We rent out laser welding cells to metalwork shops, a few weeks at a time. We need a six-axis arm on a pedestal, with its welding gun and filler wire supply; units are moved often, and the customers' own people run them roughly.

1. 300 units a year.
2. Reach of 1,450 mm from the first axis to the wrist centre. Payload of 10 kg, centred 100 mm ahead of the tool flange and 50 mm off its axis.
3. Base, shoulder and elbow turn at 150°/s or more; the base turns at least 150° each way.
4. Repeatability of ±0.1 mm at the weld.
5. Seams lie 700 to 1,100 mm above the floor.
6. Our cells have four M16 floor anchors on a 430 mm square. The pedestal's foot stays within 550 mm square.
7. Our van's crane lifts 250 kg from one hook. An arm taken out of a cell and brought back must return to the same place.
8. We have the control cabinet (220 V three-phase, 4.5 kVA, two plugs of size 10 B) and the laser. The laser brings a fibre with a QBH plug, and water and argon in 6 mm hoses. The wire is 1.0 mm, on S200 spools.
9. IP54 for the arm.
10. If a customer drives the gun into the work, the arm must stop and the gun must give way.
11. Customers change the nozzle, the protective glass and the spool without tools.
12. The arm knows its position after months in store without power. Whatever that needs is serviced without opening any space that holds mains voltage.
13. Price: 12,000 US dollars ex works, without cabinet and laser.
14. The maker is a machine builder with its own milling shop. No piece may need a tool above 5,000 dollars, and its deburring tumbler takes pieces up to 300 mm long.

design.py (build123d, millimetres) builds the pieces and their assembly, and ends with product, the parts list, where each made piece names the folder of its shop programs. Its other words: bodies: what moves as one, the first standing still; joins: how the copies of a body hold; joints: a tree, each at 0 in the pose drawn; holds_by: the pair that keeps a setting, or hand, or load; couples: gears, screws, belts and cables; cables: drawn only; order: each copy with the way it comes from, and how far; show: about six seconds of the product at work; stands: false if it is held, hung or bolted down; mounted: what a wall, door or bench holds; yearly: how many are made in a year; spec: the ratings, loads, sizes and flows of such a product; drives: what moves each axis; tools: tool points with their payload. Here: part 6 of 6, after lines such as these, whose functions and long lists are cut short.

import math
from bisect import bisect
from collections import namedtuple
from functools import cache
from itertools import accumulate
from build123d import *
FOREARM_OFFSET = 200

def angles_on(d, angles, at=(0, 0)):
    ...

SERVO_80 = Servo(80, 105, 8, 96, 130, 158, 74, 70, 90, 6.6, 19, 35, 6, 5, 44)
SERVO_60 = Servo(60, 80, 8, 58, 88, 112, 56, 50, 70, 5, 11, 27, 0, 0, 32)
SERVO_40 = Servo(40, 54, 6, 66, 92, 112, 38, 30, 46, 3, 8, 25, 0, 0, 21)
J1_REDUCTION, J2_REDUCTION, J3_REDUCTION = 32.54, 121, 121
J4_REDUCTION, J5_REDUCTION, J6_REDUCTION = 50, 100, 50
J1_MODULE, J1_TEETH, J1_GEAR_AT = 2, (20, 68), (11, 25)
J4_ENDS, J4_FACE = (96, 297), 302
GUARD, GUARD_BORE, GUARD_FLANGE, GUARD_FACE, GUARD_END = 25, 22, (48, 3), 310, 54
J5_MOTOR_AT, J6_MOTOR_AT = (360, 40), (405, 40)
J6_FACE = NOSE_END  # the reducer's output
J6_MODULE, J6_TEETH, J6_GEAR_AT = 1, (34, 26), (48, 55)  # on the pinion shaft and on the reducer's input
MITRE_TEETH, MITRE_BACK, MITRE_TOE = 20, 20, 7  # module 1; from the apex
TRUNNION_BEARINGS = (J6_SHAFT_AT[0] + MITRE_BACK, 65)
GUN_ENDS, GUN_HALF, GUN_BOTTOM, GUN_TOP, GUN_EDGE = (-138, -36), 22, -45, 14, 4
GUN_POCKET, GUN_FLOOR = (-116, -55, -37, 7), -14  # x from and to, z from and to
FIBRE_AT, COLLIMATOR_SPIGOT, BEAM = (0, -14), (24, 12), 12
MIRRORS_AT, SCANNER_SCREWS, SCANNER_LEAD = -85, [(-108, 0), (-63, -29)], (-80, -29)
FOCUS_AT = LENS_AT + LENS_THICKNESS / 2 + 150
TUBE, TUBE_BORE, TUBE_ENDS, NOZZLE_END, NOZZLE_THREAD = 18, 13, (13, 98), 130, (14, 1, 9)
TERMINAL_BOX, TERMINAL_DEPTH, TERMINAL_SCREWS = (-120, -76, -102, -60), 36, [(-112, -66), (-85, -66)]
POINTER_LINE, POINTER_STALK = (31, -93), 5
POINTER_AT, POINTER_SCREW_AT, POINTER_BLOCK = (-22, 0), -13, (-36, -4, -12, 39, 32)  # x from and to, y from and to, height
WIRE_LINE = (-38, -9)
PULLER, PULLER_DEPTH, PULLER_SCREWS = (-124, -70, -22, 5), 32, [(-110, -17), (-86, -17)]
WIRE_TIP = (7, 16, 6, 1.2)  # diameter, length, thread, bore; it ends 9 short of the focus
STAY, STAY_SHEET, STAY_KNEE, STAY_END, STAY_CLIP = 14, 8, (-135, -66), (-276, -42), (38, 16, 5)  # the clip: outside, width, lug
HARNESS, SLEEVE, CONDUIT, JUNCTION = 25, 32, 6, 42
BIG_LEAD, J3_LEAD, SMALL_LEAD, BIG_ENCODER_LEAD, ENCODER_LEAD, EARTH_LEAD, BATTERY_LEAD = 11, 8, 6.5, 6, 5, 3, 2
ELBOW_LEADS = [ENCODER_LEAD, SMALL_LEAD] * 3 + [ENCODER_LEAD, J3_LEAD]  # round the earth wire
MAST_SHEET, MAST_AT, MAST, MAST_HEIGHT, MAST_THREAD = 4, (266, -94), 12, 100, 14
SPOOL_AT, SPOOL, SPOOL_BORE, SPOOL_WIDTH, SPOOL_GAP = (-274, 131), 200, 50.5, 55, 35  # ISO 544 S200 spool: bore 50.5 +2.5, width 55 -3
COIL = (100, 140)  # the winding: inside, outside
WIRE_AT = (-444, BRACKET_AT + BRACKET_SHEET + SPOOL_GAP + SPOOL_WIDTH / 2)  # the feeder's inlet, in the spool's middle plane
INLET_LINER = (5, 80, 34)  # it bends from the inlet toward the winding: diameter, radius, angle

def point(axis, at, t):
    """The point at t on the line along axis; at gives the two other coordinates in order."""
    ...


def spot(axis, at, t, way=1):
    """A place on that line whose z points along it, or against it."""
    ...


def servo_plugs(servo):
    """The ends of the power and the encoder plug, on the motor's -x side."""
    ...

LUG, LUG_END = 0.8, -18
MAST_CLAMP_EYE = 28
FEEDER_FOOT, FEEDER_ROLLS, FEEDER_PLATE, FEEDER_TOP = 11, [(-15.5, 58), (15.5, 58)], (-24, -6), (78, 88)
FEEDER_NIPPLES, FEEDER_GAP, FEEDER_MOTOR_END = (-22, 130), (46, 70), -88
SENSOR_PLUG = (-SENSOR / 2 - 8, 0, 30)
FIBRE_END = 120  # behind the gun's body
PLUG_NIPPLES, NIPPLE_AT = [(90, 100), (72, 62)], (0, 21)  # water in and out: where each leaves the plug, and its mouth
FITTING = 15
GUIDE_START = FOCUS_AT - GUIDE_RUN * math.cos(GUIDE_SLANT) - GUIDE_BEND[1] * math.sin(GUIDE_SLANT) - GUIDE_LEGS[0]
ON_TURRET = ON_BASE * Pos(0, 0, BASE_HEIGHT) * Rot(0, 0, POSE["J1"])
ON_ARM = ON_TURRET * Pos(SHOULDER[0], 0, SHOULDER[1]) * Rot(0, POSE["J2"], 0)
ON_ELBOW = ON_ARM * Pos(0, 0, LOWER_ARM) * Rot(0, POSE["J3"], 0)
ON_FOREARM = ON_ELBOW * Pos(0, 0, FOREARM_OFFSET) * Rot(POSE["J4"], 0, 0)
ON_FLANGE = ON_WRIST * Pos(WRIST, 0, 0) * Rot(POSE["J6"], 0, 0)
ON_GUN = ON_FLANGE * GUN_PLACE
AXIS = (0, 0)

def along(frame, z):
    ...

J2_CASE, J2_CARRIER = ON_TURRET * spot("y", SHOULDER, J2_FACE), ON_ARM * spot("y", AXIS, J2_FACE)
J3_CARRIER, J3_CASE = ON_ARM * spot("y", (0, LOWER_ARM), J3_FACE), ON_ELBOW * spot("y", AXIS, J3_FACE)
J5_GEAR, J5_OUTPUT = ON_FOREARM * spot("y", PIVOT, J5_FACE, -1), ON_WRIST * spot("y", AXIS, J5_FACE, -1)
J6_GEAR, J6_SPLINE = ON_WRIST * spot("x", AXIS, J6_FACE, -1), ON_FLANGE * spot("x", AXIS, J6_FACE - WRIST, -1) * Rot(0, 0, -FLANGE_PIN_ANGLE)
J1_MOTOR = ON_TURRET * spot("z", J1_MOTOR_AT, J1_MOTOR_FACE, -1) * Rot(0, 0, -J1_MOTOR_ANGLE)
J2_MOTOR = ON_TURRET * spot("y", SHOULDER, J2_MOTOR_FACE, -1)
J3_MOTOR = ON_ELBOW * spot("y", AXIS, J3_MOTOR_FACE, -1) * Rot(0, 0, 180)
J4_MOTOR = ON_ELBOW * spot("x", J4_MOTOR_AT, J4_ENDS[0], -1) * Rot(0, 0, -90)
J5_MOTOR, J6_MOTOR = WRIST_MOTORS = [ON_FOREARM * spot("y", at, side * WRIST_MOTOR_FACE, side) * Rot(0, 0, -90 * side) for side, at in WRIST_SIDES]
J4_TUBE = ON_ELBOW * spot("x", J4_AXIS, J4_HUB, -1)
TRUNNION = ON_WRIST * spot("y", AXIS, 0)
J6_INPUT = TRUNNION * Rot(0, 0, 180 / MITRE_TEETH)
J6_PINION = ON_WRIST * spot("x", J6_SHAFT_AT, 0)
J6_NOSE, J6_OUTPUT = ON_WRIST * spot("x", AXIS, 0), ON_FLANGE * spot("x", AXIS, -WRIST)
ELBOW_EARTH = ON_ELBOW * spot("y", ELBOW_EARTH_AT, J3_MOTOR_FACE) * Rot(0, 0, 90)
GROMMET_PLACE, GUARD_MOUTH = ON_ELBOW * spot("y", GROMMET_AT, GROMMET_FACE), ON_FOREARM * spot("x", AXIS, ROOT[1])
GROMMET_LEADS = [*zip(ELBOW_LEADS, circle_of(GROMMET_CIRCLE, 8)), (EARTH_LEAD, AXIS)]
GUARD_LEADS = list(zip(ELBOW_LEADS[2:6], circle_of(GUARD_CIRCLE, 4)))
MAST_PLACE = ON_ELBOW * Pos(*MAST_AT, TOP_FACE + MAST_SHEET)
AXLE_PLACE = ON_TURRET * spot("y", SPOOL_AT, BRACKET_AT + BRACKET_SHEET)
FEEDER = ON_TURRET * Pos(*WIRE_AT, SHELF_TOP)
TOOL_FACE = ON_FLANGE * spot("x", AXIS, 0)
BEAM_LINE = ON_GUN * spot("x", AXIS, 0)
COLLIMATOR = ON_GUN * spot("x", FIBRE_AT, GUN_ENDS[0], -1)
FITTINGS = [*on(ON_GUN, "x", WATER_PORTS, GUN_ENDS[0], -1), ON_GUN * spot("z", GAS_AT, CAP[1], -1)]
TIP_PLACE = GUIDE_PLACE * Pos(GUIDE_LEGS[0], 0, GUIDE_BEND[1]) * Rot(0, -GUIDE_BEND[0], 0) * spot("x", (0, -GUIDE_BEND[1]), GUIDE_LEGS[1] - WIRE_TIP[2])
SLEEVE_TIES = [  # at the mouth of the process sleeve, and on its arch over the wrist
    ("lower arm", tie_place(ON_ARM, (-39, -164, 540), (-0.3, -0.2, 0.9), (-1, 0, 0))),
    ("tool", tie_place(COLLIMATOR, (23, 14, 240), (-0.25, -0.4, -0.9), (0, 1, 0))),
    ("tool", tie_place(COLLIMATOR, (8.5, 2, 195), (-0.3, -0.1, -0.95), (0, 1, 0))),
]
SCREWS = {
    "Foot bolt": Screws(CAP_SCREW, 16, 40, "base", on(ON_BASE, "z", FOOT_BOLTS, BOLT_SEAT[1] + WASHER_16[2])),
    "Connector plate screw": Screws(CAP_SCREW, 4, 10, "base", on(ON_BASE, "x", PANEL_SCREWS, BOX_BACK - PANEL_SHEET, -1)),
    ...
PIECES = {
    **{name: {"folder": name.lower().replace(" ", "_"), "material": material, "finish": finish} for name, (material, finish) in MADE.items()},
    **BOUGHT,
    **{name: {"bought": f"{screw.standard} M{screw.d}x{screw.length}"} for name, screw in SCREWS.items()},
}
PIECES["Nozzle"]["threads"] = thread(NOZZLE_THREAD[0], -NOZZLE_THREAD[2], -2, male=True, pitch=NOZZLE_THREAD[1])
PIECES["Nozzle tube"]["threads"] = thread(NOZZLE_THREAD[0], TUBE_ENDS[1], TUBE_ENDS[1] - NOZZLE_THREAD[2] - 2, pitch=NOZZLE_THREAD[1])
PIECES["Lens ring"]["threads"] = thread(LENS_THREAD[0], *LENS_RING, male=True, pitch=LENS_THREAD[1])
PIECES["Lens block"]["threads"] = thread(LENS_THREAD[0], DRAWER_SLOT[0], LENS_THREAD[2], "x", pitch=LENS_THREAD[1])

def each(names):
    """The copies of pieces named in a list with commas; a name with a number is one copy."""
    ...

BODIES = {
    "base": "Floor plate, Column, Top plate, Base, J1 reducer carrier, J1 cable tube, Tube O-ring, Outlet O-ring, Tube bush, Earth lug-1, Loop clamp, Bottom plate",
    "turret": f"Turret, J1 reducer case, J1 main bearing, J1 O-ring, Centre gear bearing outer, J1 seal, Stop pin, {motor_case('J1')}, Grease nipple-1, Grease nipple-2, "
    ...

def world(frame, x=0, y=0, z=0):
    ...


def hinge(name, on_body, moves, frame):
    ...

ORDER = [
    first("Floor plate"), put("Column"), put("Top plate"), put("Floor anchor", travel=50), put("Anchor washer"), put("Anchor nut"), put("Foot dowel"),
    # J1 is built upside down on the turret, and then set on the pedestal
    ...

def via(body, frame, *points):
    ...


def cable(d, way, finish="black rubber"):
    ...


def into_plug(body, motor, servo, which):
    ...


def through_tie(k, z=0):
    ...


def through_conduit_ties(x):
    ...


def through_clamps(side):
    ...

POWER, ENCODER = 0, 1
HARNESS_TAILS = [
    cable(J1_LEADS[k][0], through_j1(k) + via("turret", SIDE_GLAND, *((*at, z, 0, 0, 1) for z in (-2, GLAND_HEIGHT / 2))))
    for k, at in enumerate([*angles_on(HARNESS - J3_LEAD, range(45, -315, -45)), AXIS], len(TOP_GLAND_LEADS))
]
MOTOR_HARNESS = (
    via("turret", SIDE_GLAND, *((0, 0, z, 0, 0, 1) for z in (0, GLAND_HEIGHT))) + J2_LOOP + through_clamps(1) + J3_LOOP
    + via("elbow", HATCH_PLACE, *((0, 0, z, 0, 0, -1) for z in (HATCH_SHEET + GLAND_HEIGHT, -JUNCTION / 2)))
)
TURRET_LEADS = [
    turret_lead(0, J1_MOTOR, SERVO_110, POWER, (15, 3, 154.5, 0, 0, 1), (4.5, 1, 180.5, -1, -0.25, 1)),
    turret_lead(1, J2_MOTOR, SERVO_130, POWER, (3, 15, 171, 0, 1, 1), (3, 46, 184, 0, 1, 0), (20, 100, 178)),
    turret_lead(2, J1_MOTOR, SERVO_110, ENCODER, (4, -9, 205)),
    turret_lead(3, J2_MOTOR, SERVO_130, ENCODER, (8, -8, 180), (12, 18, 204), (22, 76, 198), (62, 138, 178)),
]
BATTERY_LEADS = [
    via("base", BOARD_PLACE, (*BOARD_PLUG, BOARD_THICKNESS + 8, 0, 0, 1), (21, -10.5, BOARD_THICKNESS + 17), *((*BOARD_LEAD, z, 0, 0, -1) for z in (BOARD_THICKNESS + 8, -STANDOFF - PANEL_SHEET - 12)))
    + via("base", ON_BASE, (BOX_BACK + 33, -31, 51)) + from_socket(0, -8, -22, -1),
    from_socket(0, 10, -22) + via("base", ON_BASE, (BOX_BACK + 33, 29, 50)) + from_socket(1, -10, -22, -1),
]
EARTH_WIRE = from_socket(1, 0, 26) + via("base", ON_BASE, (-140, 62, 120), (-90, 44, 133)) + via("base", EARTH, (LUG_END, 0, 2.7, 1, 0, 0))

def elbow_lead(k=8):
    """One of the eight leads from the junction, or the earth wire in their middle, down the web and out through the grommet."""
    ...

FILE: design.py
def wrist_lead(k, motor, which, dip):
    """On round the J4 drive, through its cable guard, where it twists, and under the wrist motors."""
    (a, b), (y, z) = GROMMET_LEADS[k][1], GUARD_LEADS[k - 2][1]
    x, across, _ = (ON_FOREARM.inverse() * motor * Pos(servo_plugs(SERVO_40)[which])).position
    return (
        elbow_lead(k) + via("elbow", ON_ELBOW, (110 + a, 90 + a, 86 - b), (46 - b, 62 + y, 136 + z), (12 - z, 20 + y, 184 + z), (GUARD_END - 4, y, FOREARM_OFFSET + z, 1, 0, 0))
        + via("forearm", GUARD_MOUTH, (y, z, -8, 0, 0, 1), (y, z, 3, 0, 0, 1)) + via("forearm", ON_FOREARM, dip, (x, across, J5_MOTOR_AT[1] + servo_plugs(SERVO_40)[which][0], 0, 0, 1))
    )


ARM_LEADS = [
    elbow_lead(0) + via("elbow", ON_ELBOW, (170, 100, 76)) + into_plug("elbow", J4_MOTOR, SERVO_60, ENCODER),
    elbow_lead(1) + via("elbow", ON_ELBOW, (154, 92, 76)) + into_plug("elbow", J4_MOTOR, SERVO_60, POWER),
    wrist_lead(2, J6_MOTOR, ENCODER, (387, -29, -6)),
    wrist_lead(3, J6_MOTOR, POWER, (386, -13, -8)),
    wrist_lead(4, J5_MOTOR, ENCODER, (355, 20, -7)),
    wrist_lead(5, J5_MOTOR, POWER, (352, 13, 0)),
    elbow_lead(6) + via("elbow", ON_ELBOW, (124, 112, 44)) + into_plug("elbow", J3_MOTOR, SERVO_80, ENCODER),
    elbow_lead(7) + via("elbow", ON_ELBOW, (130, 96, 36)) + into_plug("elbow", J3_MOTOR, SERVO_80, POWER),
]
ELBOW_EARTH_WIRE = elbow_lead() + via("elbow", ON_ELBOW, (112, 74, 50), (72, 72, 30), (48, 50, 26), (47, 15, 32)) + via("elbow", ELBOW_EARTH, (LUG_END, 0, 2.7, 1, 0, 0))
# Behind the elbow the sleeve lies in a spare bow; the wrist draws it through the guide on the mast, and it springs back
SPARE_BOW = through_tie(0, -12) + through_tie(0) + via("elbow", ON_ELBOW, (-148, -227, 112), (-123, -246, 294), (69, -166, 406))
# The bundle and the wire's conduit run on inside the sleeve, where they are not drawn
PROCESS_SLEEVE = (
    SPARE_BOW + via("elbow", MAST_PLACE, *((x, 0, MAST_HEIGHT + MAST_CLAMP_EYE, 1, 0, 0) for x in (-24, 24)))
    + via("elbow", ON_ELBOW, (482, -98, 418)) + via("forearm", ON_FOREARM, (700, -166, 197), (787, -219, 150, 0.7, -0.35, -0.7)) + through_tie(1) + through_tie(2)
    + via("tool", ON_GUN, (STAY_END[0] - STAY_CLIP[1] / 2, *FIBRE_AT, 1, 0, 0)) + via("tool", COLLIMATOR, (0, 0, FIBRE_END, 0, 0, -1))
)
PROCESS_BUNDLE = (
    via("base", Location(), (150, 470, HARNESS / 2), (-110, 400, 22), (-235, 270, 134), (-290, 120, 320), (-292, 54, 580))
    + via("turret", ON_TURRET, (104, -266, 20)) + via("lower arm", ON_ARM, (-32, -196, 30)) + through_clamps(-1)[:2] + through_conduit_ties(0) + through_clamps(-1)[2:] + SPARE_BOW[:1]
)
# The conduit's free bow of 1,240 spans the whole swing of J2; from its first tie on it follows the process bundle
WIRE_CONDUIT = (
    via("turret", FEEDER, (0, 0, FEEDER_NIPPLES[1], 0, 0, 1))
    + via("turret", ON_TURRET, (-450, 185, 525), (-458, 75, 538), (-454, -30, 497), (-430, -117, 428), (-380, -190, 359), (-297, -253, 312), (-197, -286, 280), (-92, -280, 244))
    + via("lower arm", ON_ARM, (-155, -248, 56), (-68, -205, 104))
    + through_conduit_ties((HARNESS + CONDUIT) / 2) + via("lower arm", ON_ARM, (-33, -168, 436)) + via(*SLEEVE_TIES[0], (9, 9, -12, 0, 0, 1))
)


def tail(a, b, *way):
    """From the end of the sleeve to a part of the tool."""
    return via("tool", COLLIMATOR, (a, b, FIBRE_END + 6)) + [stop for leg in way for stop in leg]


# The water passes the fibre's plug first, and then the gun's body
WATER_HOSES = [
    tail(0, 16, via("tool", COLLIMATOR, (*NIPPLE_AT, PLUG_NIPPLES[0][1], 0, 0, -1))),
    via("tool", COLLIMATOR, (*NIPPLE_AT, PLUG_NIPPLES[1][1], 0, 0, -1)) + via("tool", FITTINGS[0], (0, 0, FITTING, 0, 0, -1)),
    tail(11, 12, via("tool", FITTINGS[1], (0, 0, 70), (0, 0, FITTING, 0, 0, -1))),
]

GUN_TAILS = [
    *(cable(6, way, "blue rubber") for way in WATER_HOSES),
    cable(6, tail(-12, 11, via("tool", ON_GUN, (-200, -26, -34), (-130, -36, -48), (-36, -44, -57), (3, -20, -68)), via("tool", FITTINGS[2], (0, 0, FITTING, 0, 0, -1)))),
    cable(5, tail(-15, 5, via("tool", ON_GUN, (-170, -42, -28), (-109, -61, -32), *((SCANNER_LEAD[0], y, SCANNER_LEAD[1], 0, 1, 0) for y in (-GUN_HALF - 13, GUN_FLOOR))))),
    cable(6, tail(-15, -4, via("tool", ON_GUN, (PULLER[0] - 8, *WIRE_LINE, 1, 0, 0)))),
    cable(4, tail(-13, -10, via("tool", ON_GUN, (PULLER[0], -46, -1, 1, 0, 0)))),
    cable(5, tail(15, 6, via("tool", ON_GUN, (-190, 28, -60), (TERMINAL_BOX[0] - 8, *POINTER_LINE, 1, 0, 0)))),
    cable(4, via("tool", ON_GUN, (TERMINAL_BOX[0], 30, -80, -1, 0, 0), (-154, 0, -92), (-143, -67, -114)) + via("tool", TOOL_FACE, (SENSOR_PLUG[0] - 24, 10, 37), (*SENSOR_PLUG, 1, 0, 0))),
    cable(2.5, via("tool", ON_GUN, (TERMINAL_BOX[1] + 6, *POINTER_LINE), (POINTER_AT[0], *POINTER_LINE))),
]
# A short liner in the feeder's inlet meets the wire square, on its tangent from the winding
LINER_WAY = (
    via("turret", FEEDER * Pos(INLET_LINER[1], 0, FEEDER_NIPPLES[0]) * Rot(0, -INLET_LINER[2], 0), (-INLET_LINER[1], 0, 0, 0, 0, 1))
    + via("turret", FEEDER, *((0, 0, z, 0, 0, 1) for z in (FEEDER_NIPPLES[0], FEEDER_NIPPLES[0] / 2)))
)
WELDING_WIRE = [
    via("turret", ON_TURRET, tuple(point("y", angles_on(COIL[1], [180 + INLET_LINER[2]], SPOOL_AT)[0], WIRE_AT[1]))) + LINER_WAY + via("turret", FEEDER, (0, 0, FEEDER_NIPPLES[1])),
    via("tool", ON_GUN, (PULLER[0] - 8, *WIRE_LINE), (GUIDE_START, *WIRE_LINE)),
    via("tool", TIP_PLACE, (0, 0, WIRE_TIP[2])) + via("tool", ON_GUN, (FOCUS_AT, 0, 0)),
]
FEEDER_LEAD = via("turret", FEEDER, (FEEDER_MOTOR_END, *FEEDER_ROLLS[1], -1, 0, 0), (-122, 4, 20, 0, -0.4, -1)) + via("base", Location(), (438, 384, 850), (416, 384, 470), (380, 400, 150), (280, 480, 2.5, -1, 1, 0))
CABLES = [
    cable(HARNESS, MOTOR_HARNESS), *TURRET_LEADS, *HARNESS_TAILS, *(cable(BATTERY_LEAD, way, "red rubber") for way in BATTERY_LEADS),
    *(cable(EARTH_LEAD, way, "green and yellow rubber") for way in (EARTH_WIRE, ELBOW_EARTH_WIRE)), *map(cable, ELBOW_LEADS, ARM_LEADS),
    cable(HARNESS, PROCESS_BUNDLE), cable(CONDUIT, WIRE_CONDUIT), cable(INLET_LINER[0], LINER_WAY, "clear"), cable(SLEEVE, PROCESS_SLEEVE, "black fabric"), *GUN_TAILS,
    *(cable(1, way, "steel") for way in WELDING_WIRE), cable(5, FEEDER_LEAD, "grey rubber"),
]


def drive(joint, stator, rotor, rated, peak, speed, **more):
    return {"joint": joint, "by": [stator, rotor], "rated": rated, "peak": peak, "speed": speed, "brake": True, **more}


def couple(follows, driver, pair, **how):
    return {"follows": follows, "drive": driver, "between": each(pair), **how}


product = {
    "name": "Six-axis laser welding robot arm",
    "yearly": 300,
    "pieces": PIECES,
    "bodies": {body: each(names) + [copy for name, screw in SCREWS.items() if screw.body == body for copy in each(name)] for body, names in BODIES.items()},
    "joins": [
        ["Column-1", "Floor plate-1", "weld"],  # MAG fillet all round
        ["Column-1", "Top plate-1", "weld"],
        ["J4 cable guard-1", "Guard flange-1", "glue"],  # both with retaining compound
        ["J4 shield-1", "Elbow housing-1", "glue"],
        ["Drag washer-1", "Spool retainer-1", "glue"],
        *([dowel, "Top plate-1", "press"] for dowel in each("Foot dowel")),
        ["Tool dowel-1", "Tool flange-1", "press"],
        ["Tool dowel-2", "Angle adapter-1", "press"],
        ["Axle pin-1", "Spool axle-1", "press"],
        *([*each(pair), "press"] for pair in ("Feeder roll-1, Feeder body", "Feeder roll-2, Feeder motor", "Inlet guide, Feeder body", "Outlet guide, Feeder body")),
        *([*each(pair), "press"] for pair in (
            "J1 seal, Turret", "J2 seal, Turret", "J3 seal, Elbow housing", "J6 seal, Wrist nose", "Centre gear bearing inner, J1 centre gear",
            "Drive tube bearing inner, J4 drive tube", "Trunnion bearing inner, J5 trunnion", "Pinion bearing inner, J6 pinion shaft",
            "Mitre bearing outer-1, J5 trunnion", "Mitre bearing outer-2, J5 trunnion", "Shaft bearing outer, Wrist housing",
            "Gear case plug, Wrist housing", "Grommet, Elbow housing", "Guard bush, J4 cable guard", "Guard seal, J4 cable guard", "Guard bearing, J4 belt cover",
            "Battery grommet, Connector plate",
        )),
        *([bush, "J1 cable tube-1", "press"] for bush in each("Tube bush")),
        *([plug, "Lower arm-1", "press"] for plug in each("Core plug")),
        *([plug, "Forearm-1", "press"] for plug in each("Access plug")),
    ],
    "joints": [
        hinge("J1", "base", "turret", ON_TURRET),
        hinge("J2", "turret", "lower arm", J2_CASE),
        hinge("J3", "lower arm", "elbow", J3_CASE),
        hinge("J4", "elbow", "forearm", ON_FOREARM * spot("x", AXIS, J4_FACE)),
        hinge("J5", "forearm", "wrist", TRUNNION),
        hinge("J6", "wrist", "tool", along(J6_NOSE, J6_FACE)),
        hinge("J1 input", "turret", "J1 input", ON_TURRET),
        hinge("J1 rotor", "turret", "J1 rotor", J1_MOTOR),
        hinge("J2 rotor", "turret", "J2 rotor", J2_MOTOR),
        hinge("J3 rotor", "elbow", "J3 rotor", J3_MOTOR),
        hinge("J4 input", "elbow", "J4 input", J4_TUBE),
        hinge("J4 rotor", "elbow", "J4 rotor", J4_MOTOR),
        hinge("J5 input", "forearm", "J5 input", J5_GEAR),
        hinge("J5 rotor", "forearm", "J5 rotor", J5_MOTOR),
        hinge("J6 wave", "wrist", "J6 wave", J6_GEAR),
        hinge("J6 pinion", "wrist", "J6 pinion", along(J6_PINION, MITRE_BACK)),
        hinge("J6 input", "wrist", "J6 input", along(J6_INPUT, TRUNNION_BEARINGS[0])),
        hinge("J6 rotor", "forearm", "J6 rotor", J6_MOTOR),
        {**hinge("spool", "turret", "spool", along(AXLE_PLACE, SPOOL_GAP)), "holds_by": each("Drag washer, Spool")},
    ],
    "couples": [
        couple("J1 input", "J1", "J1 centre gear, J1 reducer carrier", ratio=-J1_REDUCTION, unit=True),
        couple("J1 rotor", "J1 input", "J1 pinion, J1 centre gear", ratio=J1_TEETH[1] / J1_TEETH[0]),
        couple("J2 rotor", "J2", "J2 input gear, J2 reducer carrier", ratio=-J2_REDUCTION, unit=True),
        couple("J3 rotor", "J3", "J3 input gear, J3 reducer carrier", ratio=J3_REDUCTION, unit=True),
        couple("J4 input", "J4", "J4 wave generator, J4 circular spline", ratio=-J4_REDUCTION, unit=True),
        couple("J4 rotor", "J4 input", "J4 motor pulley, J4 pulley", belt="J4 belt-1"),
        couple("J5 input", "J5", "J5 wave generator, J5 circular spline", ratio=-J5_REDUCTION, unit=True),
        couple("J5 rotor", "J5 input", "J5 motor pulley, J5 pulley", belt="J5 belt-1"),
        couple("J6 wave", "J6", "J6 wave generator, J6 circular spline", ratio=-J6_REDUCTION, unit=True),
        couple("J6 pinion", "J6 wave", "J6 pinion shaft, J6 input gear", ratio=J6_TEETH[1] / J6_TEETH[0]),
        couple("J6 input", "J6 pinion", "Mitre gear-1, Mitre gear-2", ratio=-1),
        couple("J6 rotor", "J6 input", "J6 motor pulley, J6 pulley", belt="J6 belt-1"),  # this belt passes J5, whose turn the motor follows too
    ],
    "drives": [  # at top speed the motors run at 3,100 to 4,750 rpm, between their rated and their highest speed
        drive("J1", "J1 stator-1", "J1 rotor-1", 425, 1200, 169),
        drive("J2", "J2 stator-1", "J2 rotor-1", 600, 1500, 169),
        drive("J3", "J3 stator-1", "J3 rotor-1", 231, 600, 169),
        drive("J4", "J4 stator-1", "J4 rotor-1", 38, 98, 301),
        drive("J5", "Wrist stator-1", "Wrist rotor-1", 24, 54, 220),
        drive("J6", "Wrist stator-2", "Wrist rotor-2", 12.9, 30, 743, **{"with": "J5"}),
    ],
    "tools": [{"on": "Tool flange-1", "at": world(ON_FLANGE), "payload_kg": 10}],
    # Supply rails, all from the control cabinet (left out) through the two differently coded sockets in the base:
    #   220 V three-phase from six servo amplifiers, 27 A peak at J1, 35 A at J2, 13 A at J3, 5 A at J4, 4 A each at J5 and J6.
    #     Socket 1 feeds the J1 and J2 power leads; socket 2 feeds the harness, which parts in the elbow into the J3 to J6 power leads.
    #     Socket 1 has 6 phases on its 40 A contacts, and 4 brake, 8 encoder, 2 screen and 2 battery cores on its 17 small ones.
    #     Socket 2 has 12 phases and 8 brake cores on its 16 A contacts, and 16 encoder, 4 screen and 2 battery cores on its 25 small ones.
    #   24 V, 3 A for the six brakes: a pair in each motor's power lead, switched by its amplifier.
    #   5 V, 1 A and serial data for the six encoders: each motor's screened encoder lead, to its amplifier.
    #   3.6 V from the battery board keeps the encoders' turn counts; its lead goes to socket 1, and a bridge from there to socket 2.
    #   Earth: from socket 2 to its own screw under the deck, through the harness to another in the elbow, and a core in each power lead to the motor's frame.
    # From the laser unit (left out), in the process bundle: the fibre, two water hoses, gas, 15 V 1 A for the scanner, 24 V 1 A for the puller,
    #   and a lead to the terminal box, which passes 5 V on to the crosshair pointer and takes in the collision sensor's contact.
    #   That contact lies in the two-channel stop circuit with the pendant's stop button, and cuts drives and beam.
    #   The feeder's own lead brings it 24 V, 2 A.
    "cables": CABLES,
    "order": ORDER,
    "show": [
        {"move": {"J1": 28, "J2": 25, "J3": -10, "J4": 10, "J5": -15, "J6": -60}, "seconds": 1.5},
        {"move": {"J1": 48, "J2": 32, "J3": -20, "J4": 25, "J5": -8, "J6": -95, "spool": 90}, "seconds": 2, "steady": True},
        {"move": {"J1": 20, "J2": 5, "J3": 0, "J4": -40, "J5": -90, "J6": -30, "spool": 90}, "seconds": 1.5},
        {"move": {"J1": 0, "J2": 0, "J3": 0, "J4": 0, "J5": 0, "J6": 0, "spool": 90}, "seconds": 1.5},
    ],
    "stands": False,
    "mounted": ["Floor plate-1", *each("Floor anchor")],  # the anchors reach 125 into the concrete, and are drawn only above it
    "spec": {
        "grams": 270000,
        "volts": 220,
        "watts": 4500,  # the cabinet's supply is rated 4.5 kVA
        "ip": 54,  # of the arm; its covers, plates and nose lie on liquid gasket, which is not drawn
        "flows": [
            {"of": "water", "bar": 3, "in": world(COLLIMATOR, *NIPPLE_AT, PLUG_NIPPLES[0][1] - 1), "out": world(COLLIMATOR, *NIPPLE_AT, PLUG_NIPPLES[1][1] + 1), "bore": 2},
            {"of": "water", "bar": 3, "in": world(FITTINGS[0], z=FITTING - 1), "out": world(FITTINGS[1], z=FITTING - 1), "bore": 2},
            {"of": "argon", "bar": 1, "in": world(FITTINGS[2], z=FITTING - 1), "out": world(BEAM_LINE, z=NOZZLE_END - 1), "bore": 2},
        ],
    },
}
